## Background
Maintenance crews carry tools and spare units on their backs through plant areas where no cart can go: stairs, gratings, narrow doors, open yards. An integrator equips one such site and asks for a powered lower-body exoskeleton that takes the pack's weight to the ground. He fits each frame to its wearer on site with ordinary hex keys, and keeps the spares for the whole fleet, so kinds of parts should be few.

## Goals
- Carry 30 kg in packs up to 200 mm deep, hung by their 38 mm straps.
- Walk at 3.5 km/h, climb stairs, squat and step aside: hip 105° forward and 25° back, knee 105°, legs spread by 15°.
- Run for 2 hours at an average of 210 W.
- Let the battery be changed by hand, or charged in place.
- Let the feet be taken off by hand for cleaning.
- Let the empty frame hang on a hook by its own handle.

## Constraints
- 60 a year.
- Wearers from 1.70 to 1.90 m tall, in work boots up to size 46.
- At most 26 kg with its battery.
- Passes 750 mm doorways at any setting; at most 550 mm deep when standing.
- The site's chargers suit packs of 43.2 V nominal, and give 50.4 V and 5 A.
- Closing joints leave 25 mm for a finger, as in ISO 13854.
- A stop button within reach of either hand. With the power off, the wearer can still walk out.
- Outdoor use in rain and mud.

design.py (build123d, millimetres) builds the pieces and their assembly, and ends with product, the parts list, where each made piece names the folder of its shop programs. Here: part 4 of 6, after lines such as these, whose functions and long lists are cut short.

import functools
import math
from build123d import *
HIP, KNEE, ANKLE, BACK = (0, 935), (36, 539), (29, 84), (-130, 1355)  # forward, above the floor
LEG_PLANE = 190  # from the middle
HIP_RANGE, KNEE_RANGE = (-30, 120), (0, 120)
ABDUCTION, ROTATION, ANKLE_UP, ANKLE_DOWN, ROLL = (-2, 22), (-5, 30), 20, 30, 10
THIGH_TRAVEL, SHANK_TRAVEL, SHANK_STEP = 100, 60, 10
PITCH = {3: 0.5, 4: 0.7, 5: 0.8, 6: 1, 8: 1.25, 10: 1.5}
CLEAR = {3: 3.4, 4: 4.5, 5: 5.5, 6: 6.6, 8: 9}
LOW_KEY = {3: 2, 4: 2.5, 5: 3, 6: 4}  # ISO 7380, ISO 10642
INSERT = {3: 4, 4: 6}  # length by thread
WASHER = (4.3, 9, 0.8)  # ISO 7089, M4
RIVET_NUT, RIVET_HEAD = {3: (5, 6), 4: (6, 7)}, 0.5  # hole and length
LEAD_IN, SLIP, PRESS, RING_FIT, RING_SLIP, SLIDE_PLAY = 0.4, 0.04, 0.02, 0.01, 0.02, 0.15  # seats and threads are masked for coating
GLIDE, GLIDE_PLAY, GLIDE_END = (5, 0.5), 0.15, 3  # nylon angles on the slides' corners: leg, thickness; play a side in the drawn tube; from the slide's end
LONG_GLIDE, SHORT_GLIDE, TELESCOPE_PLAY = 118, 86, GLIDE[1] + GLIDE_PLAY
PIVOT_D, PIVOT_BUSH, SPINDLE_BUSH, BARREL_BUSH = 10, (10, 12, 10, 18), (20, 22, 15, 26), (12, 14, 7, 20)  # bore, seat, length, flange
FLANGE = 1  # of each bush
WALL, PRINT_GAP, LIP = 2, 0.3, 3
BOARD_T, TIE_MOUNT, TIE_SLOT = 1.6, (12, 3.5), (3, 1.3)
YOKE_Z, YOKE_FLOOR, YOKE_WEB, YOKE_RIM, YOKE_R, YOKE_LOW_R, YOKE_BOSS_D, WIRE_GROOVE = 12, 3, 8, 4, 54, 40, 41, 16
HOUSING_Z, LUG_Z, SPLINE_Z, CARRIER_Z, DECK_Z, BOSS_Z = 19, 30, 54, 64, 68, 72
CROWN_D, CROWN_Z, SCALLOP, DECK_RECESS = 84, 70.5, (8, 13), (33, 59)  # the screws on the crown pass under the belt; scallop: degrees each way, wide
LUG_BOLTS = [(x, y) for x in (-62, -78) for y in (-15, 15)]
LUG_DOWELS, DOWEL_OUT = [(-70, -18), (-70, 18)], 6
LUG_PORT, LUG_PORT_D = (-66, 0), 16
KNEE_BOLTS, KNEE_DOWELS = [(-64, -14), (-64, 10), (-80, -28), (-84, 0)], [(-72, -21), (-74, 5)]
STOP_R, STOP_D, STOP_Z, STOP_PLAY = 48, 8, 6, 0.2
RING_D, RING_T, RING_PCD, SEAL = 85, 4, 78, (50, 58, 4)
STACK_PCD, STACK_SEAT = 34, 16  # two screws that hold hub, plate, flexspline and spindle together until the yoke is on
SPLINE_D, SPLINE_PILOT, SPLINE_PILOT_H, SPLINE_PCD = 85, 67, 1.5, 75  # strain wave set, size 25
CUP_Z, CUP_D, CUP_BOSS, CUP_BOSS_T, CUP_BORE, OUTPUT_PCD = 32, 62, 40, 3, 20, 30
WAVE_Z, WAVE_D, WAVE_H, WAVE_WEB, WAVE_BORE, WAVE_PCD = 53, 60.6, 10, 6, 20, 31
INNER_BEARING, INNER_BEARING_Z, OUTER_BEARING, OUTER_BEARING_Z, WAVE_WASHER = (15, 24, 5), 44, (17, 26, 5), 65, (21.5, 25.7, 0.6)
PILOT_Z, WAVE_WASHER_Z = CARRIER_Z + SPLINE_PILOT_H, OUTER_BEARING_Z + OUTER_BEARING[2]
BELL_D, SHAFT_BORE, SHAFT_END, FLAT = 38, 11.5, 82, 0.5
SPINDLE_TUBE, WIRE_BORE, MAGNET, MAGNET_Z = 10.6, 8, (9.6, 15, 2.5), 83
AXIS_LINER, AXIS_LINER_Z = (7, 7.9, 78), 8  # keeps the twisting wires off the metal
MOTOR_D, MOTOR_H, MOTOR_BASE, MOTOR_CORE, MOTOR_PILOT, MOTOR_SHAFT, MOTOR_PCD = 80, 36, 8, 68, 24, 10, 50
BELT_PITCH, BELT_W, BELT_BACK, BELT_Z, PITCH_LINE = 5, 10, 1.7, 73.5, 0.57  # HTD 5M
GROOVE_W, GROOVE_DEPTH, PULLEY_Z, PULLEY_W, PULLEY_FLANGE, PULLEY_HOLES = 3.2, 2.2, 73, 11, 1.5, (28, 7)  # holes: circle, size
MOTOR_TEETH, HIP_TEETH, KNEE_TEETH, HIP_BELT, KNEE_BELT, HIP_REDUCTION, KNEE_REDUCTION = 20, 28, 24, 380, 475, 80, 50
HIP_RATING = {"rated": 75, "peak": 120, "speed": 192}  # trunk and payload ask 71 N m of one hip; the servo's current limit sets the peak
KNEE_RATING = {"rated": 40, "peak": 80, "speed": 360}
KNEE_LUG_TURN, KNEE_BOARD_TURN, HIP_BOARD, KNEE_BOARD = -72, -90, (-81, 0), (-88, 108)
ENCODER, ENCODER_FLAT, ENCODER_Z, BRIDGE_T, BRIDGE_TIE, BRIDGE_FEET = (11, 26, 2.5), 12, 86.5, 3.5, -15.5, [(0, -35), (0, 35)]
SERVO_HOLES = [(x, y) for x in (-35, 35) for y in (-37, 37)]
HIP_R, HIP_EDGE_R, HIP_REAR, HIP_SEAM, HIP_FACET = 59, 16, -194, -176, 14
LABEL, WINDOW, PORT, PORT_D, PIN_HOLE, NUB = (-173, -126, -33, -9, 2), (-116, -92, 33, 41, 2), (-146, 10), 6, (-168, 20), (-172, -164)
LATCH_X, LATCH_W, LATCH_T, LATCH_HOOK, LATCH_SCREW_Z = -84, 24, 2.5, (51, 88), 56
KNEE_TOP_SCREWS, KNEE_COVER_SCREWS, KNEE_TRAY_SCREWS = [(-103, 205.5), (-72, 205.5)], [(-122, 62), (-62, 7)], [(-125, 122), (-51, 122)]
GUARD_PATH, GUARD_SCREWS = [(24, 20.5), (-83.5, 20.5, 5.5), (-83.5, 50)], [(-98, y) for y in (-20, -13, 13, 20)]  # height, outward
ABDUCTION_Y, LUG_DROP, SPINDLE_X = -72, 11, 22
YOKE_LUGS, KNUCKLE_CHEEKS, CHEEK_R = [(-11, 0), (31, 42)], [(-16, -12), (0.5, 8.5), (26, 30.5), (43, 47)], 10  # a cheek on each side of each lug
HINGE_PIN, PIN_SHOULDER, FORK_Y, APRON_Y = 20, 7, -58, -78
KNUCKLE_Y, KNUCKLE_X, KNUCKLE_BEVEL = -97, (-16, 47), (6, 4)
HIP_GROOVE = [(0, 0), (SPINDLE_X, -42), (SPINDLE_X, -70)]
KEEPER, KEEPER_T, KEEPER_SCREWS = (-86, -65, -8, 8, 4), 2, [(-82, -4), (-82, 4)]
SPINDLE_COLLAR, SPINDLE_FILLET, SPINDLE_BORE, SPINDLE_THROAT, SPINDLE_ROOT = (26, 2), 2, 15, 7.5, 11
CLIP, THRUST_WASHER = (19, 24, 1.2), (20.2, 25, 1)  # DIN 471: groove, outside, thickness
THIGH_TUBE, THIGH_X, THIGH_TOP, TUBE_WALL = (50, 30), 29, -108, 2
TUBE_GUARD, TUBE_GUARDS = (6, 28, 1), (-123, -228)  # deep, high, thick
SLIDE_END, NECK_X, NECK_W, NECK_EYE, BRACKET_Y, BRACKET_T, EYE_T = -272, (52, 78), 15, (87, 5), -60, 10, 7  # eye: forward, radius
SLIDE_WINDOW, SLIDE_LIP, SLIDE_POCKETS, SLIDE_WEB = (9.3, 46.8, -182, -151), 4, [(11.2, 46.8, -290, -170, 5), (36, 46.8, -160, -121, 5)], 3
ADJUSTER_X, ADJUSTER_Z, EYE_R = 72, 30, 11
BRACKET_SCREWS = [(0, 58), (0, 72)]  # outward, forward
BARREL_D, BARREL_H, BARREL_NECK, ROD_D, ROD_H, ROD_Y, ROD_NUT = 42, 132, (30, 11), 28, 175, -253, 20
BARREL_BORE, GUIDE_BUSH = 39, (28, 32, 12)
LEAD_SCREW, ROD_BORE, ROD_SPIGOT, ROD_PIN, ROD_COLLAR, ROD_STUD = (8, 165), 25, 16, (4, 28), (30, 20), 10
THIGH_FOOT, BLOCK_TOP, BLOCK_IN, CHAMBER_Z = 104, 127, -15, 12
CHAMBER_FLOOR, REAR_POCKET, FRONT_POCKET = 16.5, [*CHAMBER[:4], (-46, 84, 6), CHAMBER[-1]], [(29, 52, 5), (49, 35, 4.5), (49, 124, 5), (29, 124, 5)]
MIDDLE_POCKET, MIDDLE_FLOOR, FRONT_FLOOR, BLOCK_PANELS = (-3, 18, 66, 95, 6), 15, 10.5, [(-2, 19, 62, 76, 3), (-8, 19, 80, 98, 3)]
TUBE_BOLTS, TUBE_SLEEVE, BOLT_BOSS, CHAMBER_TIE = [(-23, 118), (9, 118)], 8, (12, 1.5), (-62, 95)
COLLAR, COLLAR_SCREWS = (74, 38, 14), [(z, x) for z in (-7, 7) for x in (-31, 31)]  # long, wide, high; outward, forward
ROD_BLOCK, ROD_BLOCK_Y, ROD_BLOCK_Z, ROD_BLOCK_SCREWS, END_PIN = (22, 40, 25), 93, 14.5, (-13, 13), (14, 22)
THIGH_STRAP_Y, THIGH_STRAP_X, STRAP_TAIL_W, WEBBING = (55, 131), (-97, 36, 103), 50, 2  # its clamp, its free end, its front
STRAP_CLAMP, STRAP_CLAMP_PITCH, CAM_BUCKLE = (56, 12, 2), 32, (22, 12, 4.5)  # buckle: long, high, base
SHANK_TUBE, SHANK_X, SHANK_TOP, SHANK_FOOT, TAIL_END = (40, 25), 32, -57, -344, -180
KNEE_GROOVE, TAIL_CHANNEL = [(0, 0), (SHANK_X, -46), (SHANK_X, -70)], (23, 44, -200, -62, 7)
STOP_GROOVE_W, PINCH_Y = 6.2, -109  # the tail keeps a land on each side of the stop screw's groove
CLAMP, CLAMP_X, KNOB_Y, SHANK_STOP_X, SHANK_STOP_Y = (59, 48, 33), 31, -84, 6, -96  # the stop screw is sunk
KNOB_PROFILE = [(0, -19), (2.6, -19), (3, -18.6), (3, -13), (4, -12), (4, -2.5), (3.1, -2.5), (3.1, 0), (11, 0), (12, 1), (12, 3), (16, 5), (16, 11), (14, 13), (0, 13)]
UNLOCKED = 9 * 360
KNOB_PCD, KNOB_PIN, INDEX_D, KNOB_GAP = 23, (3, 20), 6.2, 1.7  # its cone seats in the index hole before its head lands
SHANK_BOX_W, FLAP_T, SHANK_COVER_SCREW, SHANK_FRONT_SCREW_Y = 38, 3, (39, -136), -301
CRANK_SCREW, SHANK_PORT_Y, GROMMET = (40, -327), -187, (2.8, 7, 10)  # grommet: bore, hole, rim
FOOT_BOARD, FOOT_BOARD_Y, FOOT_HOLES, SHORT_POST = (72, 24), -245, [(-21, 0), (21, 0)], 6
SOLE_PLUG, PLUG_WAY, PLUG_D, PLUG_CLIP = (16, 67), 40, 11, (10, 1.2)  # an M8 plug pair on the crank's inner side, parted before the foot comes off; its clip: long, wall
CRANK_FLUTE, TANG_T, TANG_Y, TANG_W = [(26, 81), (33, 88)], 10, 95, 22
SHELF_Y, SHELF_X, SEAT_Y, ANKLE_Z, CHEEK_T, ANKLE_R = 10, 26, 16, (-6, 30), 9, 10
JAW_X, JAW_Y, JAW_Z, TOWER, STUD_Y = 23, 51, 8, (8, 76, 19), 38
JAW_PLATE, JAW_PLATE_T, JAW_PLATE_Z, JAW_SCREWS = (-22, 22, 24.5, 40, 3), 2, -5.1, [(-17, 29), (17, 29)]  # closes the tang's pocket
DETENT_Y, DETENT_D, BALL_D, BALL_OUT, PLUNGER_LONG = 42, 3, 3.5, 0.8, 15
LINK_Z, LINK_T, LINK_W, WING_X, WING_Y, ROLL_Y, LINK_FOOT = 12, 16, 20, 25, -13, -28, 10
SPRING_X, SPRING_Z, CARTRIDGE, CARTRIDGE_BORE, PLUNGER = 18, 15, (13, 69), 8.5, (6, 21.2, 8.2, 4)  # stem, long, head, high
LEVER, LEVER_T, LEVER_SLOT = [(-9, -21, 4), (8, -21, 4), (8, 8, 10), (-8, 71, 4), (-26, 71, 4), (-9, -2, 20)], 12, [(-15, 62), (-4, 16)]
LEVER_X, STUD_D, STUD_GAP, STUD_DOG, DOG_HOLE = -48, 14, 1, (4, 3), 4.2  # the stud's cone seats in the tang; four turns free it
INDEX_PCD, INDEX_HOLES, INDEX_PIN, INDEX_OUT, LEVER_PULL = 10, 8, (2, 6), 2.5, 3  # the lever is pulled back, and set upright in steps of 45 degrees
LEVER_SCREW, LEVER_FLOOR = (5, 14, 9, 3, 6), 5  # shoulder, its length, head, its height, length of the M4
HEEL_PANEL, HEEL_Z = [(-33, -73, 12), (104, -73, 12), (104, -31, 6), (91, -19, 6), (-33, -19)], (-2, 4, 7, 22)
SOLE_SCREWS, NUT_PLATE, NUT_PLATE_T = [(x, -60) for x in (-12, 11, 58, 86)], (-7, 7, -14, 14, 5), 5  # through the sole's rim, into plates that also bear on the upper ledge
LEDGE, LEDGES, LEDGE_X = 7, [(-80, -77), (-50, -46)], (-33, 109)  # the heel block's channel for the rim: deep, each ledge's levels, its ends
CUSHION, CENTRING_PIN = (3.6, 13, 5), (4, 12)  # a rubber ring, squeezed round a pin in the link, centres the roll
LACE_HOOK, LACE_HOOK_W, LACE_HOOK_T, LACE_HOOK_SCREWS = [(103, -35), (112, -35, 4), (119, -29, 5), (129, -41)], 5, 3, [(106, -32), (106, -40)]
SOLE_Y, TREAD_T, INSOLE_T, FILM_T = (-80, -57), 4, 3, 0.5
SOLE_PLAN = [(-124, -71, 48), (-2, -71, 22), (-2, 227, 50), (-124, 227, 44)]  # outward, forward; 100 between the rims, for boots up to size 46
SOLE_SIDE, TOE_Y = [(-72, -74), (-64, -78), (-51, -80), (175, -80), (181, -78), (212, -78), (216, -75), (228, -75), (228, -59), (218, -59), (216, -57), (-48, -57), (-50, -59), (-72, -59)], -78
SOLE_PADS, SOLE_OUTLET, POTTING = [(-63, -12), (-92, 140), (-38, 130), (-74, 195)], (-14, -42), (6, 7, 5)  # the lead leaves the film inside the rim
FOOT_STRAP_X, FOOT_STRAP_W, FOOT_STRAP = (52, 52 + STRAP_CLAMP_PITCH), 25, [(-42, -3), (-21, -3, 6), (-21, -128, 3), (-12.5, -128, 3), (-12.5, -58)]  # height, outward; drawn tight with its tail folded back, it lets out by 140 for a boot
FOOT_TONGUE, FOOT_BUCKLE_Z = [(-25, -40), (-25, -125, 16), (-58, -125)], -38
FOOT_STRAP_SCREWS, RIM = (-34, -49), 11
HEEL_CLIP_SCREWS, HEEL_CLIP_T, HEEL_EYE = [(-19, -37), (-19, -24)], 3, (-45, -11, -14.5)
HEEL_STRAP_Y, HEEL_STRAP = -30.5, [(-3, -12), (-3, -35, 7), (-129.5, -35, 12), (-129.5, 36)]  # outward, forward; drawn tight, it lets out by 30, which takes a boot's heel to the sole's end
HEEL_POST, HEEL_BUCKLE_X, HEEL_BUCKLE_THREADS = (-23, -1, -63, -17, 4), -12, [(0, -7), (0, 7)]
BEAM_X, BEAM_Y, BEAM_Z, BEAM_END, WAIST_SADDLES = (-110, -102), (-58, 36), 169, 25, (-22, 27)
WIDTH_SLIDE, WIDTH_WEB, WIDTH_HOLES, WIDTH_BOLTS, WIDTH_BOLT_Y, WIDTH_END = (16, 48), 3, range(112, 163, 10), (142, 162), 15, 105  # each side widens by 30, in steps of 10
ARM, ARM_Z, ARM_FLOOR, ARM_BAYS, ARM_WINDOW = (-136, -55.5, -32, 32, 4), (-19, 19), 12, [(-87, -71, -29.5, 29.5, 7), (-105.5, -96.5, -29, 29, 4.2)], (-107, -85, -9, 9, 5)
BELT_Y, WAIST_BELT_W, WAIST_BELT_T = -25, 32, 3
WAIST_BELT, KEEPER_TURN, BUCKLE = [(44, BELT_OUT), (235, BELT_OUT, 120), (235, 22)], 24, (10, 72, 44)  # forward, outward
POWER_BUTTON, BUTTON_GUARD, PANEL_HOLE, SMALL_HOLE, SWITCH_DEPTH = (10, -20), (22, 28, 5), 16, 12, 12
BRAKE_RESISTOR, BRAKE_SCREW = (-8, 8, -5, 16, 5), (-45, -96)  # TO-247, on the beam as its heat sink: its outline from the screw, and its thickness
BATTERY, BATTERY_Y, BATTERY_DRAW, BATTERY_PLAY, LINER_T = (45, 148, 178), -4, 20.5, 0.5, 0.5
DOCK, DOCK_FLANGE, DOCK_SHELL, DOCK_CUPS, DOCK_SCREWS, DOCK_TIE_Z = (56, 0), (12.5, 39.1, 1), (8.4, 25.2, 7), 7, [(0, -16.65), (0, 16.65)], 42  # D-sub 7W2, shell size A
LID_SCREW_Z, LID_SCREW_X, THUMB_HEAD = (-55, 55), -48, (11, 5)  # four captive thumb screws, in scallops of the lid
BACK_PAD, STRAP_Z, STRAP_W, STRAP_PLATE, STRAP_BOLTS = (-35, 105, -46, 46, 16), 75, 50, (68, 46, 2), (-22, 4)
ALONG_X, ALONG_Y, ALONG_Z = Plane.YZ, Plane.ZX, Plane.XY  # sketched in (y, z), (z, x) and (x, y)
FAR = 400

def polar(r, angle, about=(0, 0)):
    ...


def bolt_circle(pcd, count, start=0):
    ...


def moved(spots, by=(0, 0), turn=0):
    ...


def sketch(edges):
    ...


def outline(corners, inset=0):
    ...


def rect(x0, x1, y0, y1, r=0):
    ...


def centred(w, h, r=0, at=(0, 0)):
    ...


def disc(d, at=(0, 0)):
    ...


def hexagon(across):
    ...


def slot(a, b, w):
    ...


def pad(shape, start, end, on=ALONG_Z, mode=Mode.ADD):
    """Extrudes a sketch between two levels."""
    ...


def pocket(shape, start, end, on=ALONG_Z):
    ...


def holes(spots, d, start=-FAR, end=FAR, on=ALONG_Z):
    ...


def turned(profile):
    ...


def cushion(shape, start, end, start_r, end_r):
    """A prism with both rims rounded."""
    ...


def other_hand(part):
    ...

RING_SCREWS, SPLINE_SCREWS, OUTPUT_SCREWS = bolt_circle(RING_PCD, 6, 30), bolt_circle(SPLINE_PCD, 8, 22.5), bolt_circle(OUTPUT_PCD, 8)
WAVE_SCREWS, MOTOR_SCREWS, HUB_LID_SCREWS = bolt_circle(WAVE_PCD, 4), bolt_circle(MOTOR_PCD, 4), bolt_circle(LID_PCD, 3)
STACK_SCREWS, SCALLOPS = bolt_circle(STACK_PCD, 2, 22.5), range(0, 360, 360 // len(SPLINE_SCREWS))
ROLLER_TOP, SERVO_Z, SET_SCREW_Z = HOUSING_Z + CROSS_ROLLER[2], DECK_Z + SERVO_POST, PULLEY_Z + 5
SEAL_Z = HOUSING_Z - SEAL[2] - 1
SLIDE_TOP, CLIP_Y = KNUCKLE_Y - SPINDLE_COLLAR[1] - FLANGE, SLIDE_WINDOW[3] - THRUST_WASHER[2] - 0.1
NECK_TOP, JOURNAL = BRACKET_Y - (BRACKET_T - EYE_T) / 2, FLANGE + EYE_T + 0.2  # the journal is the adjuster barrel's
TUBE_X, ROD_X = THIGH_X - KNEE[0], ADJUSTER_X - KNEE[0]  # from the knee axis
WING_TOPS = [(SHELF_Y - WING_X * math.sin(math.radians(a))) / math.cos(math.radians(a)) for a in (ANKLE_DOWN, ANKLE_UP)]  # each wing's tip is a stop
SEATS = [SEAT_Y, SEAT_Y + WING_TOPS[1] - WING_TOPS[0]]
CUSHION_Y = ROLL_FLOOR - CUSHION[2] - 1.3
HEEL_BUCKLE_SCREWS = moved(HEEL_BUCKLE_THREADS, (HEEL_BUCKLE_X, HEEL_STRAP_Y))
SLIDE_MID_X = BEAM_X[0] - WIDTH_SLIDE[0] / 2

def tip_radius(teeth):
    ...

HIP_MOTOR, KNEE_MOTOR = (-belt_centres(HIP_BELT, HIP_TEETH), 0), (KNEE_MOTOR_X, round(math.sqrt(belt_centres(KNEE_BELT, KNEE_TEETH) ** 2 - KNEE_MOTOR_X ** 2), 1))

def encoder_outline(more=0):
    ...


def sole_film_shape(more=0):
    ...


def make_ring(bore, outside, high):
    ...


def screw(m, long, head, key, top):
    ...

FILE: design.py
def make_nut(m, across, high, collar=0):
    with BuildPart() as p:
        pad(hexagon(across), 0, high)
        if collar:
            pad(disc(across - 0.5), high, high + collar)
        holes([(0, 0)], m)
    return p.part


def make_pin(d, long):
    with BuildPart() as p:
        turned([(0, 0), (d / 2, 0, d / 10), (d / 2, long, d / 10), (0, long)])
    return p.part


def make_lead_screw():
    with BuildPart() as p:
        pad(disc(LEAD_SCREW[0]), -LEAD_SCREW[1], 0)
    return p.part


def make_insert(m):
    with BuildPart() as p:
        pad(disc(m + 1) - disc(m), -INSERT[m], 0)
    return p.part


def make_rivet_nut(m):
    """Without the bulge that is drawn up behind the wall"""
    hole, long = RIVET_NUT[m]
    with BuildPart() as p:
        turned([(m / 2, -long), (hole / 2 + PRESS, -long, 0.3), (hole / 2 + PRESS, 0), (hole / 2 + 1.5, 0), (hole / 2 + 1.5, RIVET_HEAD), (m / 2, RIVET_HEAD)])
    return p.part


def make_spindle_bush():
    """Wrapped, so that its mouth is round and clears the spindle's fillet."""
    bore, seat, long, flange = SPINDLE_BUSH
    with BuildPart() as p:
        revolve(Plane.XZ * outline([(bore / 2, FLANGE - long), (seat / 2 + PRESS, FLANGE - long, 0.4), (seat / 2 + PRESS, 0), (flange / 2, 0), (flange / 2, FLANGE - 0.04), (bore / 2, FLANGE - 0.04, SPINDLE_FILLET + 0.1)]), Axis.Z)
    return p.part


def make_shoulder_screw():
    shoulder, long, head, high, thread = LEVER_SCREW
    return screw(4, thread, [(2, 0), (shoulder / 2, 0), (shoulder / 2, long), (head / 2, long), (head / 2, long + high, LEAD_IN)], LOW_KEY[4], long + high)


def make_joint_encoder():
    with BuildPart() as p:
        pad(encoder_outline() - disc(ENCODER[0]), 0, ENCODER[2])
    return p.part


def make_guide_bush():
    bore, seat, long = GUIDE_BUSH
    return make_ring(bore + 2 * SLIP, seat + 2 * PRESS, long)


def make_standoff(high):
    with BuildPart() as p:
        pad(hexagon(5.5), 0, high)
        pad(disc(3), -4, 0)
        holes([(0, 0)], 3, high - 5, high)
    return p.part


def make_spindle_clip():
    with BuildPart() as p:
        pad(disc(CLIP[1]) + rect(0, CLIP[0] / 2 + 4, -5, 5, 1.5) - disc(CLIP[0]) - rect(0, FAR, -0.8, 0.8), 0, CLIP[2])
        holes([(CLIP[0] / 2 + 1.8, y) for y in (-2.8, 2.8)], 2)
    return p.part


def make_circular_spline():
    with BuildPart() as p:
        pad(disc(SPLINE_D), SPLINE_Z, CARRIER_Z)
        pad(disc(SPLINE_PILOT - 0.02), SPLINE_Z - 2, PILOT_Z - 0.3)
        holes([(0, 0)], CUP_D + 0.4)
        holes(bolt_circle(SPLINE_PCD, 2 * len(SPLINE_SCREWS)), CLEAR[4])
    return p.part


def make_flexspline():
    floor, r = CUP_Z + CUP_BOSS_T, CUP_D / 2
    with BuildPart() as p:
        turned([(CUP_BORE / 2, CUP_Z), (CUP_BOSS / 2, CUP_Z), (CUP_BOSS / 2, floor - 0.6), (r, floor - 0.6), (r, CARRIER_Z - 0.5), (r - 0.6, CARRIER_Z - 0.5), (r - 0.6, floor), (CUP_BORE / 2, floor, 0.5)])
        holes(OUTPUT_SCREWS, CLEAR[5])
        holes(STACK_SCREWS, CLEAR[3])
    return p.part


def make_wave_generator():
    with BuildPart() as p:
        turned([(WAVE_BORE / 2, WAVE_Z, 0.5), (WAVE_D / 2, WAVE_Z, 0.5), (WAVE_D / 2, WAVE_Z + WAVE_H, 0.5), (21, WAVE_Z + WAVE_H), (21, WAVE_Z + WAVE_WEB), (WAVE_BORE / 2, WAVE_Z + WAVE_WEB)])
        holes(WAVE_SCREWS, CLEAR[3])
    return p.part


def make_motor_stator():
    """Z = 0 is the mounting face."""
    with BuildPart() as p:
        pad(disc(MOTOR_CORE) - [slot(polar(MOTOR_CORE / 2 - 10, a), polar(MOTOR_CORE, a), 3) for a in range(0, 360, 20)], 4 - MOTOR_H, -MOTOR_BASE)
        pad(disc(MOTOR_D), -MOTOR_BASE, 0)
        pad(disc(MOTOR_PILOT - SLIP), 0, 3)
        holes([(0, 0)], MOTOR_SHAFT + 0.06)
        holes(MOTOR_SCREWS, 4, -7.5, 0)
    return p.part


def make_motor_rotor():
    shaft, top = MOTOR_SHAFT / 2 - 0.01, PULLEY_Z + PULLEY_W - CARRIER_Z
    with BuildPart() as p:
        turned([(0, -MOTOR_H), (MOTOR_D / 2, -MOTOR_H, 1), (MOTOR_D / 2, -MOTOR_BASE - 1), (MOTOR_CORE / 2 + 0.5, -MOTOR_BASE - 1), (MOTOR_CORE / 2 + 0.5, 3 - MOTOR_H), (shaft, 3 - MOTOR_H), (shaft, top, 0.5), (0, top)])
        holes(bolt_circle(MOTOR_PCD - 6, 6), 14)
        pocket(rect(MOTOR_SHAFT / 2 - FLAT, FAR, -FAR, FAR), PULLEY_Z - CARRIER_Z, FAR)
    return p.part


def belt_loop(wheels):
    """The outline round (centre, radius) wheels, anticlockwise."""
    spans = []
    for (a, ra), (b, rb) in zip(wheels, wheels[1:] + wheels[:1]):
        spans.append(math.degrees(math.atan2(b[1] - a[1], b[0] - a[0]) - math.acos((ra - rb) / math.dist(a, b))))
    edges = []
    for k, (at, r) in enumerate(wheels):
        start, (following, next_r) = spans[k - 1], wheels[(k + 1) % len(wheels)]
        wrap = (spans[k] - start) % 360
        edges += [Edge.make_three_point_arc(*(polar(r, start + wrap * t, at) for t in (0, 0.5, 1))), Edge.make_line(polar(r, spans[k], at), polar(next_r, spans[k], following))]
    return sketch(edges)


def make_belt(teeth, motor):
    """The belt's back, without its teeth"""
    face = lambda t: belt_loop([((0, 0), tip_radius(teeth) + t), (motor, tip_radius(MOTOR_TEETH) + t)])
    with BuildPart() as p:
        pad(face(BELT_BACK) - face(0), -BELT_W / 2, BELT_W / 2)
    return p.part


def make_sole_film_left():
    return other_hand(make_sole_film_right())


def make_sole_film_right():
    with BuildPart() as p:
        pad(sole_film_shape(), SOLE_Y[1] - FILM_T, SOLE_Y[1], ALONG_Y)
        pad(centred(*POTTING[:2], at=SOLE_OUTLET), SOLE_Y[1], SOLE_Y[1] + POTTING[2], ALONG_Y)
    return p.part


def make_grommet(sizes, wall):
    bore, hole, rim = (d / 2 for d in sizes)
    with BuildPart() as p:
        turned([(bore, -wall - 1.5), (hole + 0.4, -wall - 1.5, 0.5), (hole + 0.4, -wall), (hole, -wall), (hole, 0), (rim, 0), (rim, 1.5, 0.5), (bore, 1.5)])
    return p.part


def make_glide(long):
    """Its corner lies along Y."""
    leg, t = GLIDE
    with BuildPart() as p:
        pad(outline([(t - leg, 0), (0, 0), (0, t - leg), (t, t - leg), (t, t, t), (t - leg, t)]), -long / 2, long / 2, ALONG_Y)
    return p.part


def make_tie_mount():
    """The wires lie along X."""
    wide, high = TIE_MOUNT
    with BuildPart() as p:
        pad(centred(wide, wide, 2), 0, 1)
        pad(centred(7, 4), 1, high)
        pocket(centred(TIE_SLOT[0], 5), 1, 1 + TIE_SLOT[1])
    return p.part


def make_plug_clip():
    """The plug lies along X."""
    long, wall = PLUG_CLIP
    with BuildPart() as p:
        pad(rect(-PLUG_D / 2 - wall, PLUG_D / 2 + wall, 0, wall + 0.75 * PLUG_D, 1) - disc(PLUG_D + 0.1, (0, wall + PLUG_D / 2)), -long / 2, long / 2, ALONG_X)
    return p.part


def make_vent_plug():
    with BuildPart() as p:
        turned([(0, 0.5), (2.3, 0.5), (2.3, -WALL - 2), (PORT_D / 2 - 0.2, -WALL - 2), (PORT_D / 2 + 0.35, -WALL), (PORT_D / 2, -WALL), (PORT_D / 2, 0), (4, 0), (4, 1.5, 0.7), (0, 1.5)])
        pocket(centred(1.2, FAR) + centred(FAR, 1.2), -FAR, 0)
    return p.part


def make_ball_plunger():
    with BuildPart() as p:
        turned([(0, -PLUNGER_LONG), (3, -PLUNGER_LONG, 0.5), (3, 0, 0.5), (0, 0)])
        with Locations((0, 0, BALL_D / 2 - PLUNGER_LONG - 1)):
            Sphere(BALL_D / 2)
        pocket(centred(1, FAR), -1, 0)
    return p.part


def make_brake_resistor():
    *sizes, t = BRAKE_RESISTOR
    with BuildPart() as p:
        pad(rect(*sizes, 0.5) - disc(CLEAR[3]), -t, 0, ALONG_X)
    return p.part


def make_battery_dock():
    """X = 0 is the face of the flange that lies on the plate."""
    with BuildPart() as p:
        pad(centred(*DOCK_FLANGE[:2], 1), -DOCK_FLANGE[2], 0, ALONG_X)
        pad(centred(*DOCK_SHELL[:2], 2.5), -DOCK_SHELL[2], DOCK_CUPS, ALONG_X)
        holes(DOCK_SCREWS, CLEAR[3], on=ALONG_X)
    return p.part


def make_thumb_screw(long):
    (d, high), r = THUMB_HEAD, 2
    with BuildPart() as p:
        turned([(0, -long), (r, -long, LEAD_IN), (r, 0), (d / 2, 0, LEAD_IN), (d / 2, high, LEAD_IN), (0, high)])
        holes(bolt_circle(d + 0.6, 12), 1.5)
        pocket(centred(1.5, FAR), high - 1.5, high)
    return p.part


def make_battery():
    with BuildPart() as p:
        pad(centred(*BATTERY[1:], 6), -BATTERY[0], 0, ALONG_X)
        socket = DOCK[0] - BATTERY_Y, DOCK[1]
        pocket(centred(DOCK_FLANGE[0] + 2, DOCK_FLANGE[1] + 2, 2, socket), -3, 0, ALONG_X)
        pocket(centred(DOCK_SHELL[0] + SLIP, DOCK_SHELL[1] + SLIP, 2.5, socket), LINER_T - DOCK_SHELL[2], 0, ALONG_X)
    return p.part


def make_button(hole, head):
    """A panel switch or socket with a short body; Z = 0 is the panel's face."""
    with BuildPart() as p:
        turned([(0, -SWITCH_DEPTH), (hole / 2 - 1, -SWITCH_DEPTH), (hole / 2 - 1, -7), (hole / 2, -7), (hole / 2, 0), *head])
    return p.part


def cam_buckle(strap_w, slots):
    """The strap runs along X, and Z = 0 is the base. Its sprung cam is drawn shut, in one with the frame"""
    long, high, _ = CAM_BUCKLE
    with BuildPart() as p:
        add(cushion(centred(long, strap_w + 6, 3), 0, high, 0, 1.5))
        pocket(centred(long - 4, strap_w, 1) - centred(long - 6, strap_w - 2, 0.5), high - 1, high)
        for level, start in slots:
            pocket(rect(start, FAR, -strap_w / 2 - 0.5, strap_w / 2 + 0.5), level + 0.05, level + WEBBING - 0.05)
    return p.part


def make_screw_on_buckle(strap_w, screws):
    with BuildPart() as p:
        add(cam_buckle(strap_w, [(CAM_BUCKLE[2], -FAR)]))
        holes(screws, 4, 0, CAM_BUCKLE[2] + 1)
    return p.part


def make_foot_buckle():
    """The tongue is sewn round its lower bar."""
    return cam_buckle(FOOT_STRAP_W, [(WEBBING, 0), (WEBBING + FOOT_STRAP[1][0] - FOOT_TONGUE[0][0], -FAR)])


def make_buckle(thick, long, high, strap_t, strap_w, gap):
    with BuildPart() as p:
        add(cushion(centred(thick, long, 3), -high / 2, high / 2, 2, 2))
        for s in (-1, 1):
            pocket(rect(0.05 - strap_t / 2, strap_t / 2 - 0.05, *sorted((s * gap, s * FAR))), -strap_w / 2 - 0.5, strap_w / 2 + 0.5)
            pocket(centred(FAR, gap), s * (high / 2 - 3), s * FAR)
    return p.part


def make_belt_keeper():
    with BuildPart() as p:
        pad(centred(BUCKLE[2], WAIST_BELT_T + 6, 2) - centred(WAIST_BELT_W, WAIST_BELT_T + 0.3), -5, 5, ALONG_Y)
        pad(disc(5), WAIST_BELT_T, WAIST_BELT_T / 2 + 4, ALONG_X)  # its rivet
    return p.part


def make_cord_buckle():
    """The strap comes in from +Y."""
    with BuildPart() as p:
        pad(outline([(-3, -13, 2), (4, -13, 2), (6, 4, 3), (4, 14, 1), (-6, 14), (-8, 24, 2), (-14, 22, 3), (-14, 8, 3), (-6, 4)]), -STRAP_W / 2 - 4, STRAP_W / 2 + 4)
        pocket(rect(0.05 - WEBBING / 2, WEBBING / 2 - 0.05, 0, FAR), -STRAP_W / 2 - 0.5, STRAP_W / 2 + 0.5)
    return p.part


def make_strap_eye():
    with BuildPart() as p:
        pad(outline([(0, -11), (8, -11, 5), (8, 11, 5), (0, 11)]) - rect(2, 6, -8, 8, 1.9), -12, 12)
    return p.part

# ---------------------------------------------------------------- Assembly: each copy's place, body and step
PLACES, BODIES, JOINS, ORDER, MOUNTS = {}, {"trunk": []}, [], [], {}
MECHANISM = {word: [] for word in ("joints", "stops", "couples", "followers", "springs", "bends", "drives")}
RIGHT, LEFT = 1, -1
HAND = {RIGHT: "right", LEFT: "left"}
FORWARD, BACKWARD, UP, DOWN, OUT, IN = (1, 0, 0), (-1, 0, 0), (0, 1, 0), (0, -1, 0), (0, 0, 1), (0, 0, -1)


def side_view(at, out=0):
    return Plane((at[0], -out, at[1]), x_dir=(1, 0, 0), z_dir=(0, -1, 0)).location


def seats(spots, level, way=1, on=ALONG_Z):
    """Places on a face, with Z along its normal or against it."""
    return [on.location * Pos(u, v, level) * Rot(X=0 if way > 0 else 180) for u, v in spots]


def join(how, firsts, seconds):
    JOINS.extend([a, b, how] for a in firsts for b in seconds)


class Bench:
    """Builds one group in a frame of the right side, or its mirror image on the left."""

    def __init__(self, side, frame, steps=None):
        self.side, self.frame, self.steps, self.hand = side, frame, [] if steps is None else steps, HAND[side]
        self.foot_up = {self.name("hip"): 45}

    def at(self, frame):
        return Bench(self.side, frame, self.steps)

    def point(self, x, y, z):
        p = (self.frame * Pos(x, y, z)).position
        return [round(v, 3) for v in (p.X, p.Y * self.side, p.Z)]

    def way(self, x, y, z):
        return [round(a - b, 3) for a, b in zip(self.point(x, y, z), self.point(0, 0, 0))]

    def name(self, word):
        return word if word == "trunk" else f"{self.hand} {word}"

    def copy(self, piece, body, place, across):
        """across: the piece's axis along which it is symmetric; a name that ends in * has two hands."""
        if piece.endswith("*"):
            piece, across = f"{piece[:-1]} {self.hand}", "z"
        plane = Plane(self.frame * place)
        if self.side == LEFT:
            origin, x, z = (Vector(v.X, -v.Y, v.Z) for v in (plane.origin, plane.x_dir, plane.z_dir))
            plane = Plane(origin, -x if across == "x" else x, -z if across == "z" else z)
        PLACES.setdefault(piece, []).append(plane.location)
        BODIES.setdefault(self.name(body), []).append(name := f"{piece}-{len(PLACES[piece])}")
        return name

    def step(self, names, way, travel):
        self.steps.append({"put": names, "from": self.way(*way), "travel": travel} if self.steps else {"put": names})
        return names

    def put(self, piece, body, places=Pos(), way=OUT, travel=80, across="y"):
        return self.step([self.copy(piece, body, place, across) for place in (places if isinstance(places, list) else [places])], way, travel)

    def axial(self, piece, body, places, travel=45):
        """Screws, pins and bushes come along their own axis."""
        return self.put(piece, body, places, tuple(Plane(places[0]).z_dir), travel)

    def bush(self, body, places, way):
        """A flanged bush goes into the fork first, and then sideways into its seat."""
        names = [self.copy("Pivot bush", body, places[0], "y")]
        self.steps.append({"put": names, "path": [self.way(*Plane(places[0]).z_dir * PIVOT_BUSH[2]), self.way(*Vector(way) * 60)]})
        return names

    def unit(self, parts, place, way=OUT, travel=80):
        return self.step([self.copy(piece, body, place, "y") for piece, body in parts], way, travel)

    def bearing(self, size, inner, outer, place, way=OUT):
        return self.unit([(f"{size} inner ring", inner), (f"{size} outer ring", outer)], place, way)

    def tie_mount(self, word, body, host, at, normal, along):
        mount = self.axial("Tie mount", body, [Plane(at, along, normal).location], 20)
        join("glue", mount, host)
        MOUNTS[self.name(word)] = mount[0], self.point(*at), self.way(*normal), self.way(*Vector(along).normalized())

    def glides(self, body, slide, tube, x, end, rear):
        """Bonded on the four corners of a slide, where their friction of 0.2 is half of what would lock it; rear: the length of the rear two."""
        wide, thick = (s / 2 - TUBE_WALL - TELESCOPE_PLAY for s in tube)
        for k, (s, t) in enumerate(((1, 1), (1, -1), (-1, -1), (-1, 1))):
            long = LONG_GLIDE if s > 0 else rear
            join("glue", self.put("Long glide" if long == LONG_GLIDE else "Short glide", body, Pos(x + s * wide, end + GLIDE_END + long / 2, t * thick) * Rot(Y=90 * k), (s, 0, 0), 20), slide)

    def take(self, word, group, way, travel):
        self.steps.append({"group": self.name(word), "steps": group.steps})
        self.step(["@" + self.name(word)], way, travel)

    def joint(self, word, kind, on, moves, at, axis, **more):
        """A hinge's axis turns round in a mirror."""
        sense = 1 if kind in ("slide", "screw") else self.side
        MECHANISM["joints"].append({"name": self.name(word), "type": kind, "on": self.name(on), "moves": self.name(moves), "at": self.point(*at), "axis": [sense * v for v in self.way(*axis)], **more})
        return self.name(word)


def stop(joint, at, first, second):
    MECHANISM["stops"].append({"joint": joint, "at": at, "between": [first, second]})


def build_drive(b, word, fixed, turn, motor, board_at, board_turn, reduction, rating):
    """Motor, belt, strain wave gear, output bearing, encoder and servo board of one joint."""
    title, yoke, fast, rotor = word.title(), f"{word} yoke", f"{word} input", f"{word} rotor"
    gear_part = lambda piece: f"Hip {piece.lower()}" if word == "hip" else piece
    d, plate = b.at(b.frame * Rot(Z=turn)), Bench(b.side, b.frame)
    case = d.put("Reducer housing" if word == "hip" else "Knee housing*", fixed)
    join("press", pin := d.put("Stop pin", fixed, Pos(-STOP_R, 0, STOP_Z), IN), case)
    join("press", d.put("Dowel pin", fixed, seats(LUG_DOWELS if word == "hip" else KNEE_DOWELS, HOUSING_Z - DOWEL_OUT), IN), case)
    d.bearing("Crossed roller", yoke, fixed, Pos(Z=HOUSING_Z), IN)
    ring = d.put("Bearing ring", fixed, way=IN)
    d.axial("Button screw M3x10", fixed, seats(RING_SCREWS, HOUSING_Z - RING_T, -1))
    join("press", d.put("Lip seal", fixed, Pos(Z=SEAL_Z), IN), ring)
    d.put("Output hub", yoke, way=IN)
    d.put("Hub plate", yoke)
    cup, spindle = d.put(gear_part("Flexspline"), yoke), d.put("Output spindle", yoke)
    d.axial("Screw M3x25", yoke, seats([(x, b.side * y) for x, y in STACK_SCREWS], STACK_SEAT, -1))
    d.put(gear_part("Circular spline"), fixed)
    core = Bench(b.side, d.frame)
    shaft, wave = core.put("Input shaft", fast), core.put(gear_part("Wave generator"), fast)
    core.axial("Screw M3x12", fast, seats(WAVE_SCREWS, WAVE_Z + WAVE_WEB))
    join("press", core.bearing("Bearing 6802", yoke, fast, Pos(Z=INNER_BEARING_Z), IN)[1:] + core.bearing("Bearing 6803", fast, fixed, Pos(Z=OUTER_BEARING_Z))[:1], shaft)
    d.take(f"{word} input shaft", core, OUT, 80)
    d.put("Wave washer", fixed, Pos(Z=WAVE_WASHER_Z))
    plate.put("Hip carrier" if word == "hip" else "Knee carrier*", fixed)
    stator, can = plate.at(b.frame * Pos(*motor) * Rot(Z=board_turn)).unit([("Motor stator", fixed), ("Motor rotor", rotor)], Pos(Z=CARRIER_Z), IN)
    for piece, level in (("Washer M4", DECK_Z), ("Button screw M4x10", DECK_Z + WASHER[2])):
        plate.axial(piece, fixed, seats(moved(MOTOR_SCREWS, motor), level))
    b.take(f"{word} carrier", plate, OUT, 80)
    d.axial("Button screw M4x25", fixed, seats(SPLINE_SCREWS, CROWN_Z))
    pulleys = []
    for at, piece, body, shaft_d in ((d, f"{title} pulley", fast, OUTER_BEARING[0]), (b.at(b.frame * Pos(*motor) * Rot(Z=board_turn)), "Motor pulley", rotor, MOTOR_SHAFT)):
        pulleys += at.put(piece, body)
        at.axial("Set screw M4x6", body, seats([(0, SET_SCREW_Z)], shaft_d / 2 - FLAT + 6, 1, ALONG_X), 18)
    belt = b.copy(f"{title} belt", fixed, Pos(Z=BELT_Z + BELT_W / 2), "y" if word == "hip" else "z")
    b.steps.append({"put": [belt], "in_place": "threaded"})  # slipped over the flanges with the motor slid in
    join("glue", d.put("Encoder magnet", yoke, Pos(Z=MAGNET_Z)) + d.put("Axis liner", yoke, Pos(Z=AXIS_LINER_Z), travel=100), spindle)
    bridge = Bench(b.side, d.frame)
    join("glue", bridge.put("Encoder bridge", fixed), bridge.put("Joint encoder", fixed, Pos(Z=ENCODER_Z), IN))
    d.take(f"{word} encoder", bridge, OUT, 80)
    d.axial("Screw M3x10", fixed, seats(BRIDGE_FEET, BOSS_Z + 4))
    board = b.at(b.frame * Pos(*board_at) * Rot(Z=board_turn))
    board.axial("Standoff M3x20", fixed, seats(SERVO_HOLES, DECK_Z))
    board.put("Servo board", fixed, Pos(Z=SERVO_Z))
    board.axial("Button screw M3x6", fixed, seats(SERVO_HOLES, SERVO_Z + BOARD_T))
    cover = b.put(f"{title} inner cover*", fixed, way=IN)
    if word == "hip":
        for s in (-1, 1):
            join("press", b.axial("Insert M3", fixed, seats([(LATCH_SCREW_Z, LATCH_X)], s * HIP_R, s, ALONG_Y)), cover)
    else:
        b.axial("Screw M3x8", fixed, seats(KNEE_TRAY_SCREWS, CARRIER_Z - 4, -1), 60)
    link = b.put(f"{title} yoke*", yoke, way=IN)
    d.axial("Screw M5x40", yoke, seats(OUTPUT_SCREWS, YOKE_FLOOR, -1), 70)
    bend = Vector(*(HIP_GROOVE if word == "hip" else KNEE_GROOVE)[1])
    b.tie_mount(yoke, yoke, link, tuple(bend * 0.78 + Vector(0, 0, YOKE_WEB)), IN, tuple(bend))
    if word == "knee":
        b.tie_mount("tail", yoke, link, (SHANK_X - 2, TAIL_END + 10, YOKE_WEB), IN, DOWN)
        b.glides(yoke, link, SHANK_TUBE, SHANK_X, TAIL_END, LONG_GLIDE)

    span, axis = (HIP_RANGE, OUT) if word == "hip" else (KNEE_RANGE, IN)
    main = b.joint(word, "hinge", fixed, yoke, (0, 0, 0), axis, range=span)
    for at in span:
        stop(main, at, link[0], pin[0])
    gear, spin = (b.joint(body, "hinge", fixed, body, (*at, BELT_Z), axis) for body, at in ((fast, (0, 0)), (rotor, motor)))
    MECHANISM["couples"] += [{"follows": gear, "drive": main, "ratio": -reduction, "between": wave + cup, "unit": True},
                             {"follows": spin, "drive": gear, "between": pulleys[::-1], "belt": belt}]
    MECHANISM["drives"].append({"joint": main, "by": [stator, can], **rating})
    return link[0]


def build_hip(side):
    b = Bench(side, side_view(HIP, LEG_PLANE))
    yoke = build_drive(b, "hip", "trunk", 0, HIP_MOTOR, HIP_BOARD, 0, HIP_REDUCTION, HIP_RATING)
    for lug, s in ((YOKE_LUGS[0][0], -1), (YOKE_LUGS[1][1], 1)):
        join("press", b.axial("Pivot bush", "hip yoke", seats([(ABDUCTION_Y, 0)], lug, s, ALONG_X)), [yoke])
    b.put("Hip guard*", "trunk", way=BACKWARD, travel=200)
    arm = Bench(side, b.frame)
    join("glue", arm.put("Hip arm", "trunk"), arm.axial("Tube bush", "trunk", seats([LUG_PORT], ARM_FLOOR, -1)))
    slide = arm.put("Width slide", "trunk", Pos(SLIDE_MID_X), IN)
    arm.tie_mount("arm", "trunk", slide, (BEAM_X[0] - WIDTH_SLIDE[0] + WIDTH_WEB, 0, ARM_Z[0] + 5), FORWARD, OUT)
    arm.axial("Countersunk screw M6x20", "trunk", seats([(SLIDE_MID_X, t * WIDTH_BOLT_Y) for t in (-1, 1)], ARM_Z[1]))
    b.take("hip arm", arm, IN, 60)
    b.axial("Screw M6x16", "trunk", seats(LUG_BOLTS, ARM_FLOOR, -1), 120)
    b.axial("Screw M3x10", "trunk", seats(GUARD_SCREWS, ARM_FLOOR, -1), 120)
    return b, yoke


def build_foot(side):
    b = Bench(side, side_view(ANKLE, LEG_PLANE))
    (low, top), inner, outer = SOLE_Y, SOLE_PLAN[0][0], SOLE_PLAN[1][0]
    plate = b.put("Foot plate*", "foot")
    join("press", b.axial("Insert M4", "foot", seats([(x, FOOT_STRAP_SCREWS[1]) for x in FOOT_STRAP_X], inner, -1)), plate)
    join("glue", b.put("Sole film*", "foot", way=UP), plate)
    join("glue", b.put("Insole", "foot", Pos(Y=top + INSOLE_T / 2), UP), plate)
    sling = Bench(side, b.frame)
    join("clamp", sling.put("Heel buckle", "foot", seats([(HEEL_BUCKLE_X, HEEL_STRAP_Y)], inner, -1)), sling.put("Heel strap", "foot", Pos(Y=HEEL_STRAP_Y), BACKWARD))
    b.take("heel strap", sling, UP, 60)
    b.axial("Button screw M4x10", "foot", seats(HEEL_BUCKLE_SCREWS, inner + 6))
    heel = b.put("Heel block*", "foot")
    b.put("Nut plate", "foot", [Pos(*at, outer - LEDGE - NUT_PLATE_T / 2) for at in SOLE_SCREWS], UP, 40, "z")
    b.axial("Screw M5x16", "foot", seats(SOLE_SCREWS, HEEL_Z[2] - 5))
    join("glue", b.put("Tread", "foot", Pos(Y=low - TREAD_T / 2), DOWN) + b.put("Toe pad", "foot", Pos(Y=TOE_Y - INSOLE_T / 2), DOWN), plate)
    b.put("Lace hook", "foot", Pos(Z=outer - LACE_HOOK_T / 2), UP, across="z")
    b.put("Heel clip*", "foot", way=IN, travel=60)
    b.axial("Button screw M3x10", "foot", seats(HEEL_CLIP_SCREWS, outer - WEBBING - HEEL_CLIP_T, -1))
    b.axial("Button screw M3x8", "foot", seats(LACE_HOOK_SCREWS, outer - LACE_HOOK_T, -1), 130)
    for word, x in zip(("rear", "front"), FOOT_STRAP_X):
        loop = Bench(side, b.frame)
        buckle = loop.put("Foot buckle", "foot", Plane((x, FOOT_TONGUE[0][0] - 1.5 * WEBBING, FOOT_BUCKLE_Z), IN, UP).location)
        join("sew", loop.put("Foot tongue", "foot", Pos(x), IN, across="x"), buckle)
        join("clamp", loop.put("Foot strap", "foot", Pos(x), OUT, 120, "x"), buckle)
        b.take(f"{word} foot strap", loop, UP, 80)
    for y, z, piece in zip(FOOT_STRAP_SCREWS, (outer, inner), ("Button screw M4x8", "Button screw M4x10")):
        b.axial("Strap clamp", "foot", seats([(sum(FOOT_STRAP_X) / 2, y)], z - WEBBING, -1), 20)
        b.axial(piece, "foot", seats([(x, y) for x in FOOT_STRAP_X], z - WEBBING - STRAP_CLAMP[2], -1))
    join("glue", rubber := b.put("Ankle cushion", "foot", ALONG_Y.location * Pos(LINK_Z, 0, CUSHION_Y), UP), heel)
    for s in (-1, 1):
        join("press", b.bush("foot", seats([(ROLL_Y, LINK_Z)], s * (LINK_W / 2 + FLANGE), -s, ALONG_X), UP), heel)
    cross = Bench(side, b.frame)
    link = cross.put("Ankle link", "ankle link", Pos(Z=LINK_Z), across="z")
    join("press", tail := cross.put("Pin 4x12", "ankle link", ALONG_Y.location * Pos(LINK_Z, 0, ROLL_Y - PIVOT_D / 2 - CENTRING_PIN[1] - 0.05), DOWN), link)
    b.take("ankle link", cross, UP, 80)
    join("press", b.put("Pin 10x35", "ankle link", ALONG_X.location * Pos(ROLL_Y, LINK_Z, -17.5), BACKWARD), link)

    upper, plungers = Bench(side, b.frame), []
    block = upper.put("Ankle block*", "shank")
    for z, s in ((ANKLE_Z[0] + CHEEK_T, 1), (ANKLE_Z[1] - CHEEK_T, -1)):
        join("press", upper.bush("shank", seats([(0, 0)], z, s), DOWN), block)
    upper.put("Jaw plate", "shank", Pos(Z=JAW_PLATE_Z - JAW_PLATE_T / 2), IN, across="z")
    upper.axial("Button screw M3x8", "shank", seats(JAW_SCREWS, JAW_PLATE_Z - JAW_PLATE_T, -1))
    b.take("ankle block", upper, UP, 60)
    join("press", b.put("Pin 10x35", "ankle link", Pos(Z=LINK_Z - 17.5)), link)
    for word, x, seat, wing in zip(("rear plunger", "front plunger"), (-SPRING_X, SPRING_X), SEATS, WING_TOPS):
        upright = lambda y: seats([(SPRING_Z, x)], y, 1, ALONG_Y)
        head, end = wing + PLUNGER[1] + PLUNGER[3], seat + CARTRIDGE[1]
        b.axial("Spring housing", "shank", upright(seat), 80)
        plungers.append(plunger := b.axial("Plunger", word, upright(wing), 100))
        spring = b.axial("Ankle spring", "shank", upright(head), 80)
        b.axial("Set screw M10x10", "shank", upright(end))
        MECHANISM["springs"].append({"copy": spring[0], "from": [b.name(word), b.point(x, head, SPRING_Z)], "to": [b.name("shank"), b.point(x, end - 10, SPRING_Z)]})
        MECHANISM["followers"].append({"joint": b.joint(word, "slide", "shank", word, (x, seat, SPRING_Z), UP, range=[-0.3, 12]), "between": [plunger[0], link[0]], "toward": -1})
    flex = b.joint("ankle", "hinge", "shank", "ankle link", (0, 0, LINK_Z), OUT, range=[-ANKLE_DOWN, ANKLE_UP], after=b.foot_up, holds_by=plungers[0] + link)
    roll = b.joint("ankle roll", "hinge", "ankle link", "foot", (0, ROLL_Y, LINK_Z), FORWARD, range=[-ROLL, ROLL], after=b.foot_up)
    for joint, at, other in ((flex, -ANKLE_DOWN, block), (flex, ANKLE_UP, block), (roll, -ROLL, heel), (roll, ROLL, heel)):
        stop(joint, at, link[0], other[0])
    MECHANISM["bends"].append(rubber + tail)
    return b


def build_shank(side):
    b, face = Bench(side, side_view(KNEE, LEG_PLANE)), SHANK_X + SHANK_TUBE[0] / 2
    tube = b.put("Shank tube", "shank", Pos(SHANK_X, SHANK_FOOT), across="z")
    b.put("Shank clamp", "shank", way=UP, across="z")
    b.axial("Button screw M4x8", "shank", seats([(PINCH_Y, 0)], face + 8, 1, ALONG_X))  # its tip pinches the tube
    ankle = b.at(side_view(ANKLE, LEG_PLANE))
    crank = ankle.put("Shank crank", "shank", way=DOWN, across="z")
    join("glue", ankle.axial("Plug clip", "shank", [Plane((*polar(PLUG_CLIP[0], PLUG_WAY, SOLE_PLUG), -TANG_T / 2), (*polar(1, PLUG_WAY), 0), IN).location], 20), crank)
    for s in (-1, 1):
        b.axial("Button screw M6x10", "shank", seats([CRANK_SCREW], s * SHANK_TUBE[1] / 2, s))
    join("snap", b.axial("Grommet", "shank", seats([(SHANK_PORT_Y, 0)], face, 1, ALONG_X)), tube)
    b.tie_mount("shin", "shank", tube, (face, SHANK_FRONT_SCREW_Y - 18, -4.5), FORWARD, DOWN)
    board = b.at(b.frame * ALONG_X.location * Pos(FOOT_BOARD_Y, 0, face + RIVET_HEAD))
    join("crimp", board.axial("Rivet nut M3", "shank", seats(FOOT_HOLES, -RIVET_HEAD)) + b.axial("Rivet nut M4", "shank", seats([(SHANK_FRONT_SCREW_Y, 0)], face, 1, ALONG_X)), tube)
    board.axial("Standoff M3x6", "shank", seats(FOOT_HOLES, 0))
    board.put("Foot board", "shank", Pos(Z=SHORT_POST))
    board.axial("Button screw M3x6", "shank", seats(FOOT_HOLES, SHORT_POST + BOARD_T))
    return b


def hang_upper_thigh(b):
    upright, roof = lambda y: seats([(0, SPINDLE_X)], y, 1, ALONG_Y), SLIDE_WINDOW[3]
    knuckle = b.put("Hip knuckle*", "knuckle", way=DOWN, travel=60)
    for x, s in zip(KNUCKLE_X, (-1, 1)):
        join("press", b.axial("Pin 10x20", "knuckle", seats([(ABDUCTION_Y, 0)], x - s * HINGE_PIN, s, ALONG_X)), knuckle)
        b.put("Pin keeper", "knuckle", Pos(x + s * KEEPER_T / 2), (s, 0, 0), 30, "z")
        b.axial("Button screw M3x6", "knuckle", seats(KEEPER_SCREWS, x + s * KEEPER_T, s, ALONG_X))
    upper = Bench(b.side, b.frame)
    slide = upper.put("Thigh slide", "upper thigh", across="z")
    join("press", upper.axial("Lower spindle bush", "upper thigh", upright(roof + SLIDE_LIP), 100) + upper.axial("Spindle bush", "upper thigh", upright(SLIDE_TOP), 80), slide)
    for word, y in (("slide top", SLIDE_WINDOW[2] - 16), ("slide end", SLIDE_END + 17)):
        upper.tie_mount(word, "upper thigh", slide, (SPINDLE_X + 4, y, -SLIDE_WEB / 2), IN, DOWN)
    upper.glides("upper thigh", slide, THIGH_TUBE, THIGH_X, SLIDE_END, SHORT_GLIDE)
    b.take("upper thigh", upper, DOWN, 90)
    for piece, y in (("Thrust washer", CLIP_Y), ("Spindle clip", CLIP_Y - CLIP[2])):  # through the slide's window
        ring = [b.copy(piece, "knuckle", upright(y)[0] * Rot(Z=90), "y")]
        b.steps.append({"put": ring, "path": [b.way(0, -10, 0), b.way(0, 0, -40)]})
    join("snap", ring, knuckle)
    turn = b.joint("leg rotation", "hinge", "knuckle", "upper thigh", (SPINDLE_X, (SLIDE_TOP + roof) / 2, 0), DOWN, range=ROTATION)
    for at in ROTATION:
        stop(turn, at, slide[0], knuckle[0])
    return slide[0], knuckle[0]


def clamp_foot(b):
    """The detent holds the foot on the tang while the stud is turned in."""
    face, rearward = LEVER_X + LEVER[1][0], lambda x, spots=((0, 0),): seats(moved(spots, (STUD_Y, 0)), x, -1, ALONG_X)
    b.axial("Ball plunger", "shank", seats([(0, DETENT_Y)], TANG_T / 2 - BALL_OUT + PLUNGER_LONG + 1))
    stud, handle = b.axial("Clamp stud", "shank", rearward(-JAW_X - STUD_GAP)), Bench(b.side, b.frame)
    lever = handle.put("Clamp lever", "lever", Pos(LEVER_X, STUD_Y), across="z")
    join("press", handle.put("Pin 2x6", "lever", rearward(face + INDEX_OUT, bolt_circle(INDEX_PCD, 2)), FORWARD), lever)
    b.take("clamp lever", handle, BACKWARD, 60)
    spring = b.axial("Lever spring", "shank", rearward(face - LEVER_FLOOR))
    screw_head = b.axial("Lever screw", "shank", rearward(face))
    MECHANISM["springs"].append({"copy": spring[0], "from": [b.name("lever"), b.point(face - LEVER_FLOOR, STUD_Y, 0)], "to": [b.name("shank"), b.point(face - LEVER_SCREW[1], STUD_Y, 0)]})
    release = b.joint("lever release", "slide", "shank", "lever", (face - LEVER_FLOOR, STUD_Y, 0), BACKWARD, range=[0, LEVER_PULL])
    stop(release, 0, lever[0], stud[0])
    stop(release, LEVER_PULL, lever[0], screw_head[0])


def build_leg(side, hip_yoke):
    b = Bench(side, side_view(KNEE, LEG_PLANE))
    hip = Bench(side, side_view(HIP, LEG_PLANE), ORDER)
    slide, knuckle = hang_upper_thigh(hip)
    knee_yoke = build_drive(b, "knee", "thigh", KNEE_LUG_TURN, KNEE_MOTOR, KNEE_BOARD, KNEE_BOARD_TURN, KNEE_REDUCTION, KNEE_RATING)
    b.tie_mount("chamber", "thigh", b.put("Thigh block*", "thigh", way=IN), (*CHAMBER_TIE, CHAMBER_FLOOR), IN, (-2, 3, 0))
    b.axial("Screw M6x16", "thigh", seats(moved(KNEE_BOLTS, turn=KNEE_LUG_TURN), CHAMBER_Z, -1), 60)
    b.put("Rod block", "thigh", Pos(ROD_X, ROD_BLOCK_Y), travel=100)
    b.axial("Screw M5x12", "thigh", seats([(ROD_X, ROD_BLOCK_Y + y) for y in ROD_BLOCK_SCREWS], FRONT_FLOOR, -1))
    b.put("Thigh collar", "thigh", Pos(TUBE_X, BLOCK_TOP), UP, 100, "x")
    tube = b.put("Thigh tube", "thigh", Pos(TUBE_X, THIGH_FOOT), UP, 130, "x")
    for piece in ("Tube sleeve", "Button screw M5x35"):
        b.axial(piece, "thigh", seats(TUBE_BOLTS, BLOCK_IN, -1))
    b.axial("Screw M4x16", "thigh", seats(moved(COLLAR_SCREWS, (0, TUBE_X)), BLOCK_TOP + COLLAR[2] - 5, 1, ALONG_Y), 110)
    join("glue", b.at(hip.frame).put("Tube guard", "thigh", [Pos(THIGH_X - THIGH_TUBE[0] / 2, y) for y in TUBE_GUARDS], BACKWARD, 30, "z"), tube)

    strut, upright = Bench(side, hip.frame), lambda y: seats([(ADJUSTER_Z, ADJUSTER_X)], y, 1, ALONG_Y)
    shoulder = BRACKET_Y - FLANGE
    journal_end, mouth = shoulder + JOURNAL, upright(BRACKET_Y - BARREL_NECK[1] - BARREL_H)
    lead = strut.axial("Lead screw", "barrel", upright(journal_end + 7))
    end_nut = strut.axial("Lock nut M8", "barrel", seats([(ADJUSTER_Z, ADJUSTER_X)], ROD_Y + ROD_H - ROD_NUT - THIGH_TRAVEL, -1, ALONG_Y))
    rod = strut.axial("Adjuster rod", "thigh", [upright(ROD_Y)[0] * Rot(Z=90)], 220)
    rod_end = strut.put("Rod end", "thigh", upright(ROD_Y)[0] * Rot(Z=90), DOWN)
    join("press", strut.axial("Pin 4x28", "thigh", seats([(ROD_Y + ROD_SPIGOT / 2, ADJUSTER_Z)], ADJUSTER_X - ROD_PIN[1] / 2, 1, ALONG_X)), rod + rod_end)
    sleeve = Bench(side, hip.frame)
    join("press", sleeve.axial("Adjuster barrel", "barrel", upright(shoulder)), guide := sleeve.put("Barrel guide", "barrel", mouth, DOWN))
    join("press", sleeve.put("Guide bush", "barrel", mouth, DOWN), guide)
    strut.take("barrel", sleeve, UP, 170)
    b.take("adjuster", strut, UP, 300)
    b.axial("End pin", "thigh", seats([(ROD_BLOCK_Y, ADJUSTER_Z)], ROD_X + ROD_BLOCK[0] / 2, 1, ALONG_X))

    b.take("shank", build_shank(side), DOWN, 140)
    catch = b.axial("Button screw M5x12", "shank", seats([(SHANK_STOP_Y, 0)], SHANK_STOP_X, -1, ALONG_X), 160)
    knob_seat = ALONG_X.location * Pos(KNOB_Y, 0, CLAMP_X + CLAMP[0] / 2 + KNOB_GAP)
    knob = b.put("Shank knob", "knob", knob_seat, FORWARD, across="x")
    join("press", b.at(b.frame * knob_seat).axial("Pin 3x20", "knob", seats(bolt_circle(KNOB_PCD, 3, 90), KNOB_PROFILE[-1][1] - 6.5)), knob)
    b.take("foot", build_foot(side), DOWN, 90)
    clamp_foot(b.at(side_view(ANKLE, LEG_PLANE)))

    hip.take("leg", b, DOWN, 200)
    eye = Bench(side, hip.frame)
    bracket = eye.put("Adjuster bracket", "upper thigh", Pos(Y=NECK_TOP + BRACKET_T / 2))
    join("press", eye.axial("Barrel bush", "upper thigh", seats([(ADJUSTER_Z, ADJUSTER_X)], BRACKET_Y, -1, ALONG_Y)), bracket)
    ORDER.extend([{"group": b.name("bracket"), "steps": eye.steps}, {"put": ["@" + b.name("bracket")], "path": [hip.way(0, 16, 0), hip.way(60, 0, 0)]}])
    hip.axial("Screw M5x20", "upper thigh", seats(BRACKET_SCREWS, NECK_TOP + BRACKET_T, 1, ALONG_Y), 25)
    hip.axial("Washer M8", "barrel", upright(journal_end))
    hip.axial("Thin nut M8", "barrel", upright(journal_end + 1.6))

    swing = hip.joint("hip abduction", "hinge", "hip yoke", "knuckle", (sum(KNUCKLE_X) / 2, ABDUCTION_Y, 0), BACKWARD, range=ABDUCTION, after=b.foot_up, holds_by="load")  # it swings freely with the wearer's leg
    for at in ABDUCTION:
        stop(swing, at, hip_yoke, knuckle)
    feed = PITCH[LEAD_SCREW[0]] / 360
    barrel = hip.joint("thigh adjuster", "hinge", "upper thigh", "barrel", (ADJUSTER_X, BRACKET_Y, ADJUSTER_Z), (0, side, 0), range=[0, round(THIGH_TRAVEL / feed)], after=b.foot_up)
    length = hip.joint("thigh length", "slide", "upper thigh", "thigh", (THIGH_X, SLIDE_WINDOW[3], 0), DOWN, range=[0, THIGH_TRAVEL])
    MECHANISM["couples"].append({"follows": length, "drive": barrel, "ratio": feed, "between": rod + lead})
    stop(length, 0, slide, tube[0])
    stop(length, THIGH_TRAVEL, end_nut[0], rod[0])
    lock = b.joint("shank lock", "screw", "shank", "knob", (CLAMP_X + CLAMP[0] / 2, KNOB_Y, 0), FORWARD, pitch=PITCH[8], range=[0, UNLOCKED], comes_out=True)
    length = b.joint("shank length", "slide", "knee yoke", "shank", (SHANK_X, KNOB_Y, 0), DOWN, range=[0, SHANK_TRAVEL], after={lock: UNLOCKED, **b.foot_up}, holds_by=[knob[0], knee_yoke])
    stop(length, 0, knee_yoke, f"Shank tube-{len(PLACES['Shank tube'])}")
    stop(length, SHANK_TRAVEL, knee_yoke, catch[0])
    return b
